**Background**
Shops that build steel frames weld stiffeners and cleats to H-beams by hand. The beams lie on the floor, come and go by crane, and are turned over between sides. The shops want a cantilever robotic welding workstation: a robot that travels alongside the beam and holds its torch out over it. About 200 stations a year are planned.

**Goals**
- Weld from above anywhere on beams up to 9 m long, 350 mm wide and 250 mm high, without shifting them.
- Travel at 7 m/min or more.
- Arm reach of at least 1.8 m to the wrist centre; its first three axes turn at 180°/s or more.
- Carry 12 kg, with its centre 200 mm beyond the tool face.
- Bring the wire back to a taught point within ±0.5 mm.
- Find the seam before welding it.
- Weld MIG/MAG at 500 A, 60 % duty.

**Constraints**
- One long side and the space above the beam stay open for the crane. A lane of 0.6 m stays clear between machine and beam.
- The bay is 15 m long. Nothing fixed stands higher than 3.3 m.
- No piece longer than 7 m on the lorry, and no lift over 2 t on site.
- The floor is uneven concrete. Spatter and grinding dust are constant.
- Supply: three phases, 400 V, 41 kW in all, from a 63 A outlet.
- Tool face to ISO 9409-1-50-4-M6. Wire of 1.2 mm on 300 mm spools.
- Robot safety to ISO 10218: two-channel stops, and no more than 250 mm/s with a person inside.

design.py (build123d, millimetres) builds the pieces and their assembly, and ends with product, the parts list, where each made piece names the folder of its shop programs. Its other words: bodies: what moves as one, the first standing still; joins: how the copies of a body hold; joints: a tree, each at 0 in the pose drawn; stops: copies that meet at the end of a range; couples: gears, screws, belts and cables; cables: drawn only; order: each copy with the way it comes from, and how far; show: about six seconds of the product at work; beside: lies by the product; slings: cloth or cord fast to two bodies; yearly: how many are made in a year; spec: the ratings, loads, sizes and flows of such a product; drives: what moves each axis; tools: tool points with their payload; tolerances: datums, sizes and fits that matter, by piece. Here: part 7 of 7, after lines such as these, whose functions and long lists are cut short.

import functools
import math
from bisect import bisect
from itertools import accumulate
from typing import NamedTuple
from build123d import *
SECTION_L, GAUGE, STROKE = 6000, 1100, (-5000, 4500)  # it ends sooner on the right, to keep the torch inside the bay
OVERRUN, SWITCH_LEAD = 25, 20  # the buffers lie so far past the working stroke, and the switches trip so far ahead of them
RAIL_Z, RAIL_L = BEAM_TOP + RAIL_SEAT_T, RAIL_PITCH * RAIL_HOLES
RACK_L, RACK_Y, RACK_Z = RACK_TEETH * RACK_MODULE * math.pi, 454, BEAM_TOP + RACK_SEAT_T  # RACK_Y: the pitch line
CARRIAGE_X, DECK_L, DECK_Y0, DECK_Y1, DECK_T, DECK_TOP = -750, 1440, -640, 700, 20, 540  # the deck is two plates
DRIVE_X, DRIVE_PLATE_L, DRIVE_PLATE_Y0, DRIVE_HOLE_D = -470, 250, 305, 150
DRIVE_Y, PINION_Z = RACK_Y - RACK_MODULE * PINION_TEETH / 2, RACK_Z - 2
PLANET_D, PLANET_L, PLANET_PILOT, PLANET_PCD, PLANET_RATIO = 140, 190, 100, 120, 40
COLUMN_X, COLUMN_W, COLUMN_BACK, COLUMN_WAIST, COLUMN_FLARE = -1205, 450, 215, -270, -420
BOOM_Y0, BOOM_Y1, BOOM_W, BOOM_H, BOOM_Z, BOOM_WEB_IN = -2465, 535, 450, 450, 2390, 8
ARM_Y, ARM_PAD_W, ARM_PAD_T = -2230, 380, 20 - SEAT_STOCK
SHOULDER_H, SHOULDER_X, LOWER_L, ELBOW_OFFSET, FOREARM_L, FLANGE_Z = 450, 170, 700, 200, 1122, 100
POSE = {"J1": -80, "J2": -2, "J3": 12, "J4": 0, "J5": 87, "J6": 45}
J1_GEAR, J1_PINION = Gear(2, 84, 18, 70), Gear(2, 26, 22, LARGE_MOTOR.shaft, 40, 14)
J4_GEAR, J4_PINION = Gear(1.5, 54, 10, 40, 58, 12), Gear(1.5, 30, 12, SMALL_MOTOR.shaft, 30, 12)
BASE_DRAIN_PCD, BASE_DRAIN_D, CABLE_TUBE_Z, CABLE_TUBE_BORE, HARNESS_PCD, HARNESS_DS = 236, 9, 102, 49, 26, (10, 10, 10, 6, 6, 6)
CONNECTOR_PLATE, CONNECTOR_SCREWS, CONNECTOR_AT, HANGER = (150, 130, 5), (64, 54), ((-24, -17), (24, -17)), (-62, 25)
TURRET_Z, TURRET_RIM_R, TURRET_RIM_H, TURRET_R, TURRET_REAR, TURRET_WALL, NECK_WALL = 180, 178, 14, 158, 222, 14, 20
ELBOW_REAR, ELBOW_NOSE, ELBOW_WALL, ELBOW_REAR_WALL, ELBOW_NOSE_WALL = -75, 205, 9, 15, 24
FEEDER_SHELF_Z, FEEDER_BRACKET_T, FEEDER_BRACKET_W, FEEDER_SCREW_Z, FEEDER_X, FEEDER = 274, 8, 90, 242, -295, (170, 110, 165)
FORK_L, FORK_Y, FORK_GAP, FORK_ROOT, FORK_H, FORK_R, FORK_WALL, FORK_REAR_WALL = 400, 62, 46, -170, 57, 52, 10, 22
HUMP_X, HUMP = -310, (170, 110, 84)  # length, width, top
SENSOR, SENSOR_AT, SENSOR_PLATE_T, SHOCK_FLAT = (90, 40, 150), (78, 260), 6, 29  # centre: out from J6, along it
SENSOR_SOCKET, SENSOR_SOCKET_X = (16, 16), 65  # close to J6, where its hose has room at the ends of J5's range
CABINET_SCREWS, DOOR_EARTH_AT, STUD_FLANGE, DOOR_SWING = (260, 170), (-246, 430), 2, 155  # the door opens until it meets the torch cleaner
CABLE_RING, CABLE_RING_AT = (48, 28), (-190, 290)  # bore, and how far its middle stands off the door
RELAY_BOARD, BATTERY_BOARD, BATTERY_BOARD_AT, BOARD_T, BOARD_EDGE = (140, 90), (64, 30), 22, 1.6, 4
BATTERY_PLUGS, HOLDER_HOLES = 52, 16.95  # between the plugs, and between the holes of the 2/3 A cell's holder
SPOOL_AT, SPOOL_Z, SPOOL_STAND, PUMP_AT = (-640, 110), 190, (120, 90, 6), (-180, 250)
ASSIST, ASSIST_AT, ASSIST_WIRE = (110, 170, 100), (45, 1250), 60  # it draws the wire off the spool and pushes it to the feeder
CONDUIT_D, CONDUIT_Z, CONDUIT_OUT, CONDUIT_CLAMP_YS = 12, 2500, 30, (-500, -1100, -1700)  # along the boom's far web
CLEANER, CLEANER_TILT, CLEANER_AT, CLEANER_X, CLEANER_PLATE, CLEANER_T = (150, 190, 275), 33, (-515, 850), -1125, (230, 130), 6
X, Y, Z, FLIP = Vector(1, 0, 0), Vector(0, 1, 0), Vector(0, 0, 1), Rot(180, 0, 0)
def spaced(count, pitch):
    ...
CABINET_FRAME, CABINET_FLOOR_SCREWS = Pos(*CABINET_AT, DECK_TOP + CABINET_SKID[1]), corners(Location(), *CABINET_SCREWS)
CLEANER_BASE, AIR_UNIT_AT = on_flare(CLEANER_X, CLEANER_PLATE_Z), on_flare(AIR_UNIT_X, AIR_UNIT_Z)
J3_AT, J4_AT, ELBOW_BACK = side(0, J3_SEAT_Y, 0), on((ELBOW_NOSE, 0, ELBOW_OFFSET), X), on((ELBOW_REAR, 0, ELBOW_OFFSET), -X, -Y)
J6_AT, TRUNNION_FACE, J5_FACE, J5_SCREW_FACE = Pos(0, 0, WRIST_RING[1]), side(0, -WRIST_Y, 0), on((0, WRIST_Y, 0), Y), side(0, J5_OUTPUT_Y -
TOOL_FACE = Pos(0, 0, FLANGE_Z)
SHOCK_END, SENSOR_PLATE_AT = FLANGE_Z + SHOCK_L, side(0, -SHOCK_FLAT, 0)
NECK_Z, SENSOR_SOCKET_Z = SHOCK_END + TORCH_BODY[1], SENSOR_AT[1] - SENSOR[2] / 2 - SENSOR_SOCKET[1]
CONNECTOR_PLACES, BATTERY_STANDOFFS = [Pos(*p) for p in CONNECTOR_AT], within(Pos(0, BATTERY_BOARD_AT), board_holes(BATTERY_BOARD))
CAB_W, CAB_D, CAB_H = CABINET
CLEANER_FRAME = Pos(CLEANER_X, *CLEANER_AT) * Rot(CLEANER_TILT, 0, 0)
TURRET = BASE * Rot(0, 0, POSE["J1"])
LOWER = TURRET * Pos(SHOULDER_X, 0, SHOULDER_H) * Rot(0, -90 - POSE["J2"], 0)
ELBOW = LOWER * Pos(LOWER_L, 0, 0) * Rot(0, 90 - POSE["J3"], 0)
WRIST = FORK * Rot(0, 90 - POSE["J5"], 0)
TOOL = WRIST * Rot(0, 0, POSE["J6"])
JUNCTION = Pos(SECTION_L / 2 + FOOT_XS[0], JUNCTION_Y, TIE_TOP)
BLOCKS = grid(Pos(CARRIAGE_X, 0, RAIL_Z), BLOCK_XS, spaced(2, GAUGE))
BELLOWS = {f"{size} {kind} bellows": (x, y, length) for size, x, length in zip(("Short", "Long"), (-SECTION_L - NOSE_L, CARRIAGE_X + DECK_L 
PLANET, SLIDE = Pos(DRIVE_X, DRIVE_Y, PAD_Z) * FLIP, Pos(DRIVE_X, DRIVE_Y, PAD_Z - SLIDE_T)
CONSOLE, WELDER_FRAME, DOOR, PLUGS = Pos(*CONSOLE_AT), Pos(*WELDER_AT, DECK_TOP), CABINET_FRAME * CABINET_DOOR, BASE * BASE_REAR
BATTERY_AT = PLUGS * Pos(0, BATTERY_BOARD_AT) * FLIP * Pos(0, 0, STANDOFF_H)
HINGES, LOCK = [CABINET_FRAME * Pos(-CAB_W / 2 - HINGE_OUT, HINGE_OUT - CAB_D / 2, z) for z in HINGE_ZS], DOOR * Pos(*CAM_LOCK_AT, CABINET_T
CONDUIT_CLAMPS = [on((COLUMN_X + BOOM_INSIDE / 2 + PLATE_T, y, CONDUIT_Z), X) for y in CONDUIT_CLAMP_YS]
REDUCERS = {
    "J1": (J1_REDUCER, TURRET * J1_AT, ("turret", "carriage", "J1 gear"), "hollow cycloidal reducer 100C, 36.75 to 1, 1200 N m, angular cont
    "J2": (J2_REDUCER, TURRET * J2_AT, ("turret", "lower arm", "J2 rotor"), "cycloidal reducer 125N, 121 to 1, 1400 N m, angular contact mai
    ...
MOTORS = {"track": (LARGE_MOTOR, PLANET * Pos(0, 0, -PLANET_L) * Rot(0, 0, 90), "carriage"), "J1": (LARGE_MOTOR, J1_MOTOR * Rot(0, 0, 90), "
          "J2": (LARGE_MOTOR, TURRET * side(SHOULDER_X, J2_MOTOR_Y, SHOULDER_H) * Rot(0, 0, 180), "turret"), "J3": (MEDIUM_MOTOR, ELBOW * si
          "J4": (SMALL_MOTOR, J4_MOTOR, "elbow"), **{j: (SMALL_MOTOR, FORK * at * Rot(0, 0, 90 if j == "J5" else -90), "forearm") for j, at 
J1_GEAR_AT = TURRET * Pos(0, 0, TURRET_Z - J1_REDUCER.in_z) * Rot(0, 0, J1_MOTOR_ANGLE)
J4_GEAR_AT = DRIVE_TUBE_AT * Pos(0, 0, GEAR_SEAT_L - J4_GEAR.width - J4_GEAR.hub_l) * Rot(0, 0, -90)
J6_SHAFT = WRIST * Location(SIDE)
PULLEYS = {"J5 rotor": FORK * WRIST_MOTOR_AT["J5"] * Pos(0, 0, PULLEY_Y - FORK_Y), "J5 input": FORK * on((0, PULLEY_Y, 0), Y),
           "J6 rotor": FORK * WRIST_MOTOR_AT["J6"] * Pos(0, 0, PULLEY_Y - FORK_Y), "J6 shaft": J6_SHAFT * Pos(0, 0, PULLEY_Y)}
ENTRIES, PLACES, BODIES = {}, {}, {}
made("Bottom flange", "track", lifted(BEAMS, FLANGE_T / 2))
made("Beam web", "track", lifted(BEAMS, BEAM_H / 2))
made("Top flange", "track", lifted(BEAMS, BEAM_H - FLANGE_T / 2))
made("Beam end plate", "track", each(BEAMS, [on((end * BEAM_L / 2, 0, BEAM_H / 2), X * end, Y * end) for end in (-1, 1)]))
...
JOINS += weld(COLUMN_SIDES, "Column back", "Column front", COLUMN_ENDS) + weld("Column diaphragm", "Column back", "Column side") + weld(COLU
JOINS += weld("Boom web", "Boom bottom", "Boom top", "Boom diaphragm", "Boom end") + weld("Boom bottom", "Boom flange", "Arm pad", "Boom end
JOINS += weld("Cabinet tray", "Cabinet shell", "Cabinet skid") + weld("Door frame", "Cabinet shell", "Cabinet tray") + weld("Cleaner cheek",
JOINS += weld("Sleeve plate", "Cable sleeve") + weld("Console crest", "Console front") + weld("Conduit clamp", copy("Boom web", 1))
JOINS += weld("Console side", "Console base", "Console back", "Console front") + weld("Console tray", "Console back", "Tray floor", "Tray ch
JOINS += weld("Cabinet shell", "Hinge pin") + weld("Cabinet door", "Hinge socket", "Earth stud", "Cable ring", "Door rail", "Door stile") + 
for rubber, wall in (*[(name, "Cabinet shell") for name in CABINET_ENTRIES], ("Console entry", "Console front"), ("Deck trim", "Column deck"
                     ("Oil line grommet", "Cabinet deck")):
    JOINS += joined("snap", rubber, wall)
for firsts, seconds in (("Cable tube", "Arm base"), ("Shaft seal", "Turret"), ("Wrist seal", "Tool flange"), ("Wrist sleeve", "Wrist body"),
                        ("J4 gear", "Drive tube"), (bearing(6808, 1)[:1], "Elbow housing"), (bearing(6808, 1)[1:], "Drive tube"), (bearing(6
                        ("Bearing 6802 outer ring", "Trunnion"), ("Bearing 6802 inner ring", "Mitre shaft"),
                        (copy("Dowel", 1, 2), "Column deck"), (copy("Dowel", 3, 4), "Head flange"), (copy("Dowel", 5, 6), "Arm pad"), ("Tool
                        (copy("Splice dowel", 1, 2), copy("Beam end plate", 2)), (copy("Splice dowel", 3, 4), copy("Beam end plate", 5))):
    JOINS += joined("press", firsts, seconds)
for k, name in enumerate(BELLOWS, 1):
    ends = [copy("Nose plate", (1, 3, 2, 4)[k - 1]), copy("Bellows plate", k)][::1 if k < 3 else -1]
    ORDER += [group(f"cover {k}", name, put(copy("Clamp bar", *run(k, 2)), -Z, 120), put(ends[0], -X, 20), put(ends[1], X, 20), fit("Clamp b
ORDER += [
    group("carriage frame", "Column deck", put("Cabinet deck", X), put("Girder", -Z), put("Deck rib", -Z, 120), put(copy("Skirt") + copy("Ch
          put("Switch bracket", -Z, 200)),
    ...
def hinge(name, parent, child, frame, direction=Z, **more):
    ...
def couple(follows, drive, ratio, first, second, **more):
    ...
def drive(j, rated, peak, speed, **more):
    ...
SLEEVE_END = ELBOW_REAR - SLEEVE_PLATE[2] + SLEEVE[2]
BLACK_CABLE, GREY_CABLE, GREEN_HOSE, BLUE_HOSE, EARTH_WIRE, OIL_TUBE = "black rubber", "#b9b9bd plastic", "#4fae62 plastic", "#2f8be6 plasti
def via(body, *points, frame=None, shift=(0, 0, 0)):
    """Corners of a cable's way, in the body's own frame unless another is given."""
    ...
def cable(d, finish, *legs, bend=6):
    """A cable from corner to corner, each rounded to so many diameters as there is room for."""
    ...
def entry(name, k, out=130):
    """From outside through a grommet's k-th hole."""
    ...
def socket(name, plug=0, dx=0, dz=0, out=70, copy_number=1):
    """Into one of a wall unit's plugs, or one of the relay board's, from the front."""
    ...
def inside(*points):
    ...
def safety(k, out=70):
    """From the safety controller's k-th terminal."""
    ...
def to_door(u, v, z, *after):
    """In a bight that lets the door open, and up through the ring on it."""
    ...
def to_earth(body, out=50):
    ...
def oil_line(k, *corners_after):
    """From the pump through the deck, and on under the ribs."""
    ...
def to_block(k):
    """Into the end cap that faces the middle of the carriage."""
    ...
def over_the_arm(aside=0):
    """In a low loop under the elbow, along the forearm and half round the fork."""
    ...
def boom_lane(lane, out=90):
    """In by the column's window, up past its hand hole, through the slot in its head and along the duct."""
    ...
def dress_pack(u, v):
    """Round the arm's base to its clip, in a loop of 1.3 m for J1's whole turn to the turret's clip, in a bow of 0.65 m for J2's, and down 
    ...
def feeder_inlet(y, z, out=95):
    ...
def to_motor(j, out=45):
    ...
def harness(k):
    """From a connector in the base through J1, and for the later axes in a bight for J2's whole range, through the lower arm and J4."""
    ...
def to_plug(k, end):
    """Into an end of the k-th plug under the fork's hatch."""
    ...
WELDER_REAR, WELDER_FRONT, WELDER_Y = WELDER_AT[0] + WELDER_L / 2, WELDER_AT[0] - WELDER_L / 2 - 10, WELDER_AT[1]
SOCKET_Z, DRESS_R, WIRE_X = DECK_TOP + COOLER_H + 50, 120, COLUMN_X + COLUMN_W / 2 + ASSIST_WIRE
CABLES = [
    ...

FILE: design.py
    *[cable(4, GREY_CABLE, safety(7 + k, 90 + 20 * k), socket(name, dx=5, dz=-8, out=90 + 20 * k, copy_number=2)) for k, name in enumerate(("Contactor", "Welder contactor"))],
    *[cable(4, GREY_CABLE, socket(name, dx=-5, dz=-8, out=25, copy_number=2)[::-1], socket(name, dx=5, dz=-8, out=25)) for name in ("Contactor", "Welder contactor")],
    cable(5, GREY_CABLE, safety(9, 170), inside((-200, -130, 92)), entry("Supply entry", 4, 70)[::-1], via("carriage", (230, 0, 76), (22, 0, 76), frame=AIR_UNIT_AT)),
    cable(5, GREY_CABLE, safety(10, 40), socket("Power supply", dx=-5, dz=-8, out=45)),
    cable(5, GREY_CABLE, safety(11, 90), socket("Motion controller", dx=5, dz=-33, out=45)),
    cable(5, GREY_CABLE, safety(12, 170), socket("Arm amplifier", 4, dz=-20, out=65)), cable(5, GREY_CABLE, safety(13, 130), socket("Track amplifier", 1, dz=10, out=55)),
    # Earth
    cable(5, EARTH_WIRE, to_earth("track", 90)[::-1], via("track", JUNCTION.position + (120, 75, 45), JUNCTION.position + (65, 75, 45))),
    cable(5, EARTH_WIRE, socket("Mains filter", dx=5, dz=14, out=40)[::-1], socket("Earth terminal", dx=-5, dz=6)),
    cable(5, EARTH_WIRE, socket("Earth terminal", dx=5, dz=6, out=110)[::-1], to_door(0, 16, 100), via("door", (CABLE_RING_AT[0], 44 - CAB_D / 2, 330), frame=CABINET_FRAME), to_earth("door", 35)),
    cable(5, EARTH_WIRE, socket("Earth terminal", dz=-6, out=110)[::-1], inside((-200, 38, 88)), entry("Deck entry", 5, 55)[::-1], to_earth("carriage", 30), bend=4),
    # Oil, to each guide block and onto the pinion's teeth
    *[cable(4, OIL_TUBE, to_block(k)) for k in range(len(BLOCKS))],
    cable(4, OIL_TUBE, oil_line(6, (DRIVE_X + 150, 260)), via("carriage", (DRIVE_X + 150, DRIVE_Y, PINION_Z + 20), (DRIVE_X + 60, DRIVE_Y, PINION_Z + 20))),
    # On the deck
    cable(14, BLACK_CABLE, socket("Track amplifier", 0, dz=-20)[::-1], inside((30, -60, 120), (-200, 30, 78)), entry("Deck entry", 0, 70)[::-1], via("carriage", (-715, -110, 600), (-440, -110, 600), (-400, 200, 700)), to_motor("track", 90), bend=4),
    cable(6, GREY_CABLE, socket("Motion controller", dx=5, dz=-10, out=60)[::-1], inside((130, -20, 100), (-200, 30, 66)), entry("Deck entry", 3, 45)[::-1], via("carriage", (-690, -130, 570), (PUMP_AT[0], -130, 570), (PUMP_AT[0], 60, 720), (PUMP_AT[0], PUMP_AT[1] - 57.5, 720))),
    cable(8, GREY_CABLE, socket("Motion controller", dx=5, dz=5, out=80)[::-1], inside((130, -40, 120), (-200, 30, 80)), entry("Deck entry", 4, 160)[::-1], via("carriage", (-815, 200, 580), (-770, WELDER_Y - 70, 700), (-770, WELDER_Y - 70, 1000), (WELDER_REAR, WELDER_Y - 70, 1000))),
    cable(7, GREY_CABLE, socket("Motion controller", dx=-5, dz=-5, out=150)[::-1], inside((130, -130, 100), (-200, -130, 60)), entry("Supply entry", 3, 90)[::-1], via("carriage", (190, -50, 35), (CLEANER[0] / 2, -50, 35), frame=CLEANER_FRAME)),
    cable(6, BLACK_CABLE, via("carriage", (WELDER_REAR, WELDER_Y - 70, 1100), (-780, WELDER_Y - 70, 1100), (WIRE_X, 200, ASSIST_AT[1]), (WIRE_X, ASSIST_AT[0] + ASSIST[0] / 2, ASSIST_AT[1]))),
    # Up the column to the arm's base
    *[cable(18, BLACK_CABLE, socket("Arm amplifier", k, out=70 + 20 * k)[::-1], inside((-150 + 30 * k, -92 - 20 * k, 230 - 20 * k), (-150 + 30 * k, -50 + 20 * k, 75)), entry("Arm entry", k, 190 - 30 * k)[::-1], boom_lane(k, 130 + 30 * k),
            via("carriage", (COLUMN_X + 260 + 20 * k, ARM_Y + 160, BOOM_Z - 50), (COLUMN_X + 260 + 20 * k, ARM_Y - 100, BOOM_Z - 20)),
            via("carriage", (-290 + 28 * k, -95 - 15 * k, 22 * k), (0, -95 - 15 * k, 22 * k), (0, -32, 0), frame=PLUGS * CONNECTOR_PLACES[1 - k] * Pos(0, 0, CONNECTOR_PLATE[2] + 30)), bend=4) for k in (0, 1)],
    # Welding wire
    cable(1.2, "copper", via("carriage", (SPOOL_AT[0] - 132, ASSIST_AT[0], DECK_TOP + SPOOL_Z - 48), (WIRE_X, ASSIST_AT[0], 1075), (WIRE_X, ASSIST_AT[0], ASSIST_AT[1] - ASSIST[1] / 2 - 20)), bend=250),
    cable(CONDUIT_D, GREY_CABLE, via("carriage", (WIRE_X, ASSIST_AT[0], ASSIST_AT[1] + ASSIST[1] / 2 + 20), (WIRE_X, ASSIST_AT[0], CONDUIT_Z)), via("carriage", (100, 0, CONDUIT_OUT), frame=CONDUIT_CLAMPS[0]),
          via("carriage", (-800, 0, CONDUIT_OUT), frame=CONDUIT_CLAMPS[-1]), dress_pack(6, -15)[5:-1], via("lower arm", (LOWER_L + 20, -205, 50)), via("elbow", (-600, -110, -140), (-600, 0, ELBOW_OFFSET)), feeder_inlet(0, ELBOW_OFFSET)[1:], bend=14),
    cable(10, BLACK_CABLE, via("elbow", (FEEDER_X + FEEDER[0] / 2 + 25, 0, ELBOW_OFFSET), (ELBOW_REAR - 50, 0, ELBOW_OFFSET - 5), (SLEEVE_END + 20, 0, ELBOW_OFFSET - 5)), via("forearm", (-FORK_L - 150, 0, 0), (-FORK_L - 20, 0, -22), (45 - FORK_L, 0, -30), (-155, 0, -30)),
          via("wrist", (0, 0, -280), (0, 0, 0)), via("flange", (0, 0, SHOCK_END - 15)), bend=7.5),
    # Dress pack
    cable(21, BLACK_CABLE, via("carriage", (WELDER_FRONT, WELDER_Y - 60, SOCKET_Z), (-1560, WELDER_Y - 60, SOCKET_Z), (-1545, 275, 600), (-890, 275, 600)), boom_lane(7), dress_pack(-12, 0),
          via("elbow", (90, -200, 30), (90, -110, 170), (-90, -95, 170), (-140, -44, 150), (FEEDER_X + FEEDER[0] / 2, -44, 150)), bend=DRESS_R / 21),
    cable(8, BLACK_CABLE, via("carriage", (WELDER_REAR, WELDER_Y - 20, 900), (-790, WELDER_Y - 20, 900), (-830, 200, 760)), boom_lane(4, 130), dress_pack(4, -3), via("elbow", (-150, -120, 70), (-520, -150, 20)), feeder_inlet(-30, 135, 140), bend=DRESS_R / 8),
    *[cable(8, BLUE_HOSE, via("carriage", (WELDER_REAR, WELDER_Y + y, 680), (-780, WELDER_Y + y, 680), (-820, 200, 670)), boom_lane(lane, 140), dress_pack(u, v),
            via("elbow", (-235, -90, 60), (-245, -75, 290), (-330, -40, 420), (-470, -20, 380), shift=(dx, 0, 0)), feeder_inlet(y, 250), bend=DRESS_R / 8) for lane, y, dx, u, v in ((5, 0, 0, 15, 7), (6, 25, -10, -8, -17))],
    cable(12, BLACK_CABLE, socket("Motion controller", dx=0, dz=-32, out=130)[::-1], inside((120, -60, 50), (-200, -40, 56)), entry("Arm entry", 2, 220)[::-1], boom_lane(2, 105), dress_pack(4, 16),
          via("elbow", (-260, -90, 70), (-450, -50, 200)), over_the_arm(), via("flange", (108, -25, 40), (SENSOR_SOCKET_X, -9, SENSOR_SOCKET_Z - 35), (SENSOR_SOCKET_X, -9, SENSOR_SOCKET_Z)), bend=DRESS_R / 12),
    *[cable(d, BLACK_CABLE, feeder_inlet(2.5 * aside, 225, 90)[::-1], over_the_arm(aside), via("flange", (105, 25 + aside, 55), (4.5 * x, 4.5 * y, z), (x, y, z)), bend=DRESS_R / d)
      for d, aside, x, y, z in ((8, -11, 20, 11.4, 204), (13, 13, 11.4, 20, 212))],  # water to the torch, and the power cable in its return hose
    cable(4, BLACK_CABLE, via("flange", (SENSOR_AT[0] - 26, -9, SENSOR_AT[1] - SENSOR[2] / 2), (SENSOR_AT[0] - 26, -9, FLANGE_Z + 16), (30, -9, FLANGE_Z + 16)), bend=4),
    # In the arm
    *[cable(HARNESS_DS[k], BLACK_CABLE if k < 3 else GREY_CABLE, harness(k), to_motor(f"J{k + 1}", 50) if k < 4 else [], bend=4) for k in range(6)],
    cable(6, GREY_CABLE, to_motor("J5", 24)[::-1], via("forearm", (HUMP_X + 50, -26, -30)), to_plug(0, 1), bend=4), cable(6, GREY_CABLE, to_motor("J6", 22)[::-1], via("forearm", (HUMP_X + 58, 20, -44)), to_plug(1, 1), bend=4),
    *[cable(3, GREY_CABLE, via("carriage", (0, 11, CONNECTOR_PLATE[2] - 20), (0, 11, -45), frame=PLUGS * p), via("carriage", (x, 0, 35), (x, 0, BOARD_T + 7), frame=BATTERY_AT)) for p, x in zip(CONNECTOR_PLACES, spaced(2, BATTERY_PLUGS))]]
WELD_CYCLE = [(0.8, False, -700, 20, 35, -45, 30, -10, -90), (0.7, False, -1420, 41.3, 44.3, -44.6, 0.5, -10.7, -186.4), (0.4, False, -1420, 42.5, 32.1, -21.6, 0.6, -21.4, -187.7),
              (0.3, True, -1380, 39.1, 30.9, -20.7, -2.8, -20.1, -138), (0.8, True, -1030, 39.1, 30.9, -20.7, -2.8, -20.1, -138), (0.3, True, -990, 37.5, 27.7, -18.7, -4.2, -16.1, -91.1),
              (0.3, True, -990, 32.5, 31, -20.8, -2.8, -14.2, -41.7), (0.3, True, -990, 28.6, 36, -24.1, 0.5, -15, 6.2), (0.3, True, -1030, 32.1, 37.6, -24.9, 3.2, -17, 46.8),
              (0.8, True, -1380, 32.1, 37.6, -24.9, 3.2, -17, 46.8), (0.4, False, -1380, 34, 48.4, -50, 2.9, -2.7, 45.7), (1, False, 0, 0, 0, 0, 0, 0, 0)]
TRACK_RANGE = [x + end * OVERRUN - CARRIAGE_X for end, x in zip((-1, 1), STROKE)]
product = {
    "name": "Cantilever welding robot on a floor track",
    "yearly": 200,
    "pieces": ENTRIES,
    "bodies": BODIES,
    "joins": JOINS,
    "tolerances": {"together": [["Column deck", "Column flange"], ["Head flange", "Boom flange"], ["Arm pad", "Arm base"]]},  # each pair is bolted up before painting, and its dowel holes are reamed through both

    "joints": [
        {"name": "track", "type": "slide", "on": "track", "moves": "carriage", "at": [CARRIAGE_X, 0, RAIL_Z], "axis": [1, 0, 0], "range": TRACK_RANGE},
        hinge("J1", "carriage", "turret", TURRET * Pos(0, 0, TURRET_Z)), hinge("J2", "turret", "lower arm", LOWER, -Y), hinge("J3", "lower arm", "elbow", ELBOW, -Y),
        hinge("J4", "elbow", "forearm", ELBOW * J4_AT), hinge("J5", "forearm", "wrist", WRIST, -Y), hinge("J6", "wrist", "flange", WRIST * J6_AT),
        hinge("track pinion", "carriage", "track pinion", PLANET, -Z), *[hinge(f"{j} rotor", body, f"{j} rotor", at) for j, (_, at, body) in MOTORS.items()],
        hinge("J1 gear", "turret", "J1 gear", J1_GEAR_AT, -Z), hinge("J4 gear", "elbow", "J4 gear", J4_GEAR_AT), hinge("J5 input", "forearm", "J5 input", PULLEYS["J5 input"]),
        hinge("J6 input", "wrist", "J6 input", WRIST), hinge("J6 shaft", "wrist", "J6 shaft", J6_SHAFT),
        hinge("door", "carriage", "door", HINGES[0], -Z, range=[0, DOOR_SWING], after={"door lock": 90}, lifts_off=True), hinge("door lock", "door", "lock cam", LOCK, range=[0, 90], holds_by=["Lock barrel-1", "Lock plug-1"])],
    "stops": [{"joint": "track", "at": at, "between": [f"Striker-{k}", f"End buffer-{k}"]} for k, at in enumerate(TRACK_RANGE, 1)],
    "couples": [
        couple("track pinion", "track", math.degrees(1 / (RACK_Y - DRIVE_Y)), "Track pinion-1", "Rack-3"),  # the pinion runs on all six lengths in turn
        couple("track rotor", "track pinion", -PLANET_RATIO, "Planetary input-1", "Planetary output-1", unit=True),
        *[couple(bodies[2], j, r.ratio * (-1 if j in ("J3", "J4", "J6") else 1), *reducer(j)[:0:-1], unit=True) for j, (r, _, bodies, *_) in REDUCERS.items()],
        couple("J1 rotor", "J1 gear", -J1_GEAR.teeth / J1_PINION.teeth, "J1 pinion-1", "J1 gear-1"), couple("J4 rotor", "J4 gear", -J4_GEAR.teeth / J4_PINION.teeth, "J4 pinion-1", "J4 gear-1"),
        couple("J5 rotor", "J5 input", None, "Timing pulley-1", "Timing pulley-2", belt="J5 belt-1"), couple("J6 shaft", "J6 input", -1, "Mitre pinion-1", "Mitre wheel-1"),
        couple("J6 rotor", "J6 shaft", None, "Timing pulley-3", "Timing pulley-4", belt="J6 belt-1")],
    # Rated: no more than each motor gives through its gearing at an efficiency of 0.85
    "drives": [drive("track", 6000, 12000, 133), drive("J1", 1200, 2450, 203), drive("J2", 1400, 3060, 203), drive("J3", 600, 1500, 210),
               drive("J4", 88.5, 216, 390), drive("J5", 45.5, 96, 280), drive("J6", 22, 34, 600, **{"with": "J5"})],
    "tools": [{"on": "Tool flange-1", "at": point(TOOL * TOOL_FACE), "payload_kg": 12}],
    "slings": [[cover, "track", "carriage"] for name in BELLOWS for cover in copy(name)],
    "cables": CABLES,
    "order": ORDER,
    "beside": ["Workpiece-1", "Console base-1", "Cable ramp-1"],
    "show": [{"move": dict(zip(["track", *POSE], axes)), "seconds": seconds, "steady": arc} for seconds, arc, *axes in WELD_CYCLE],
    "spec": {"grams": 4660000, "volts": 400, "watts": 41000},
}
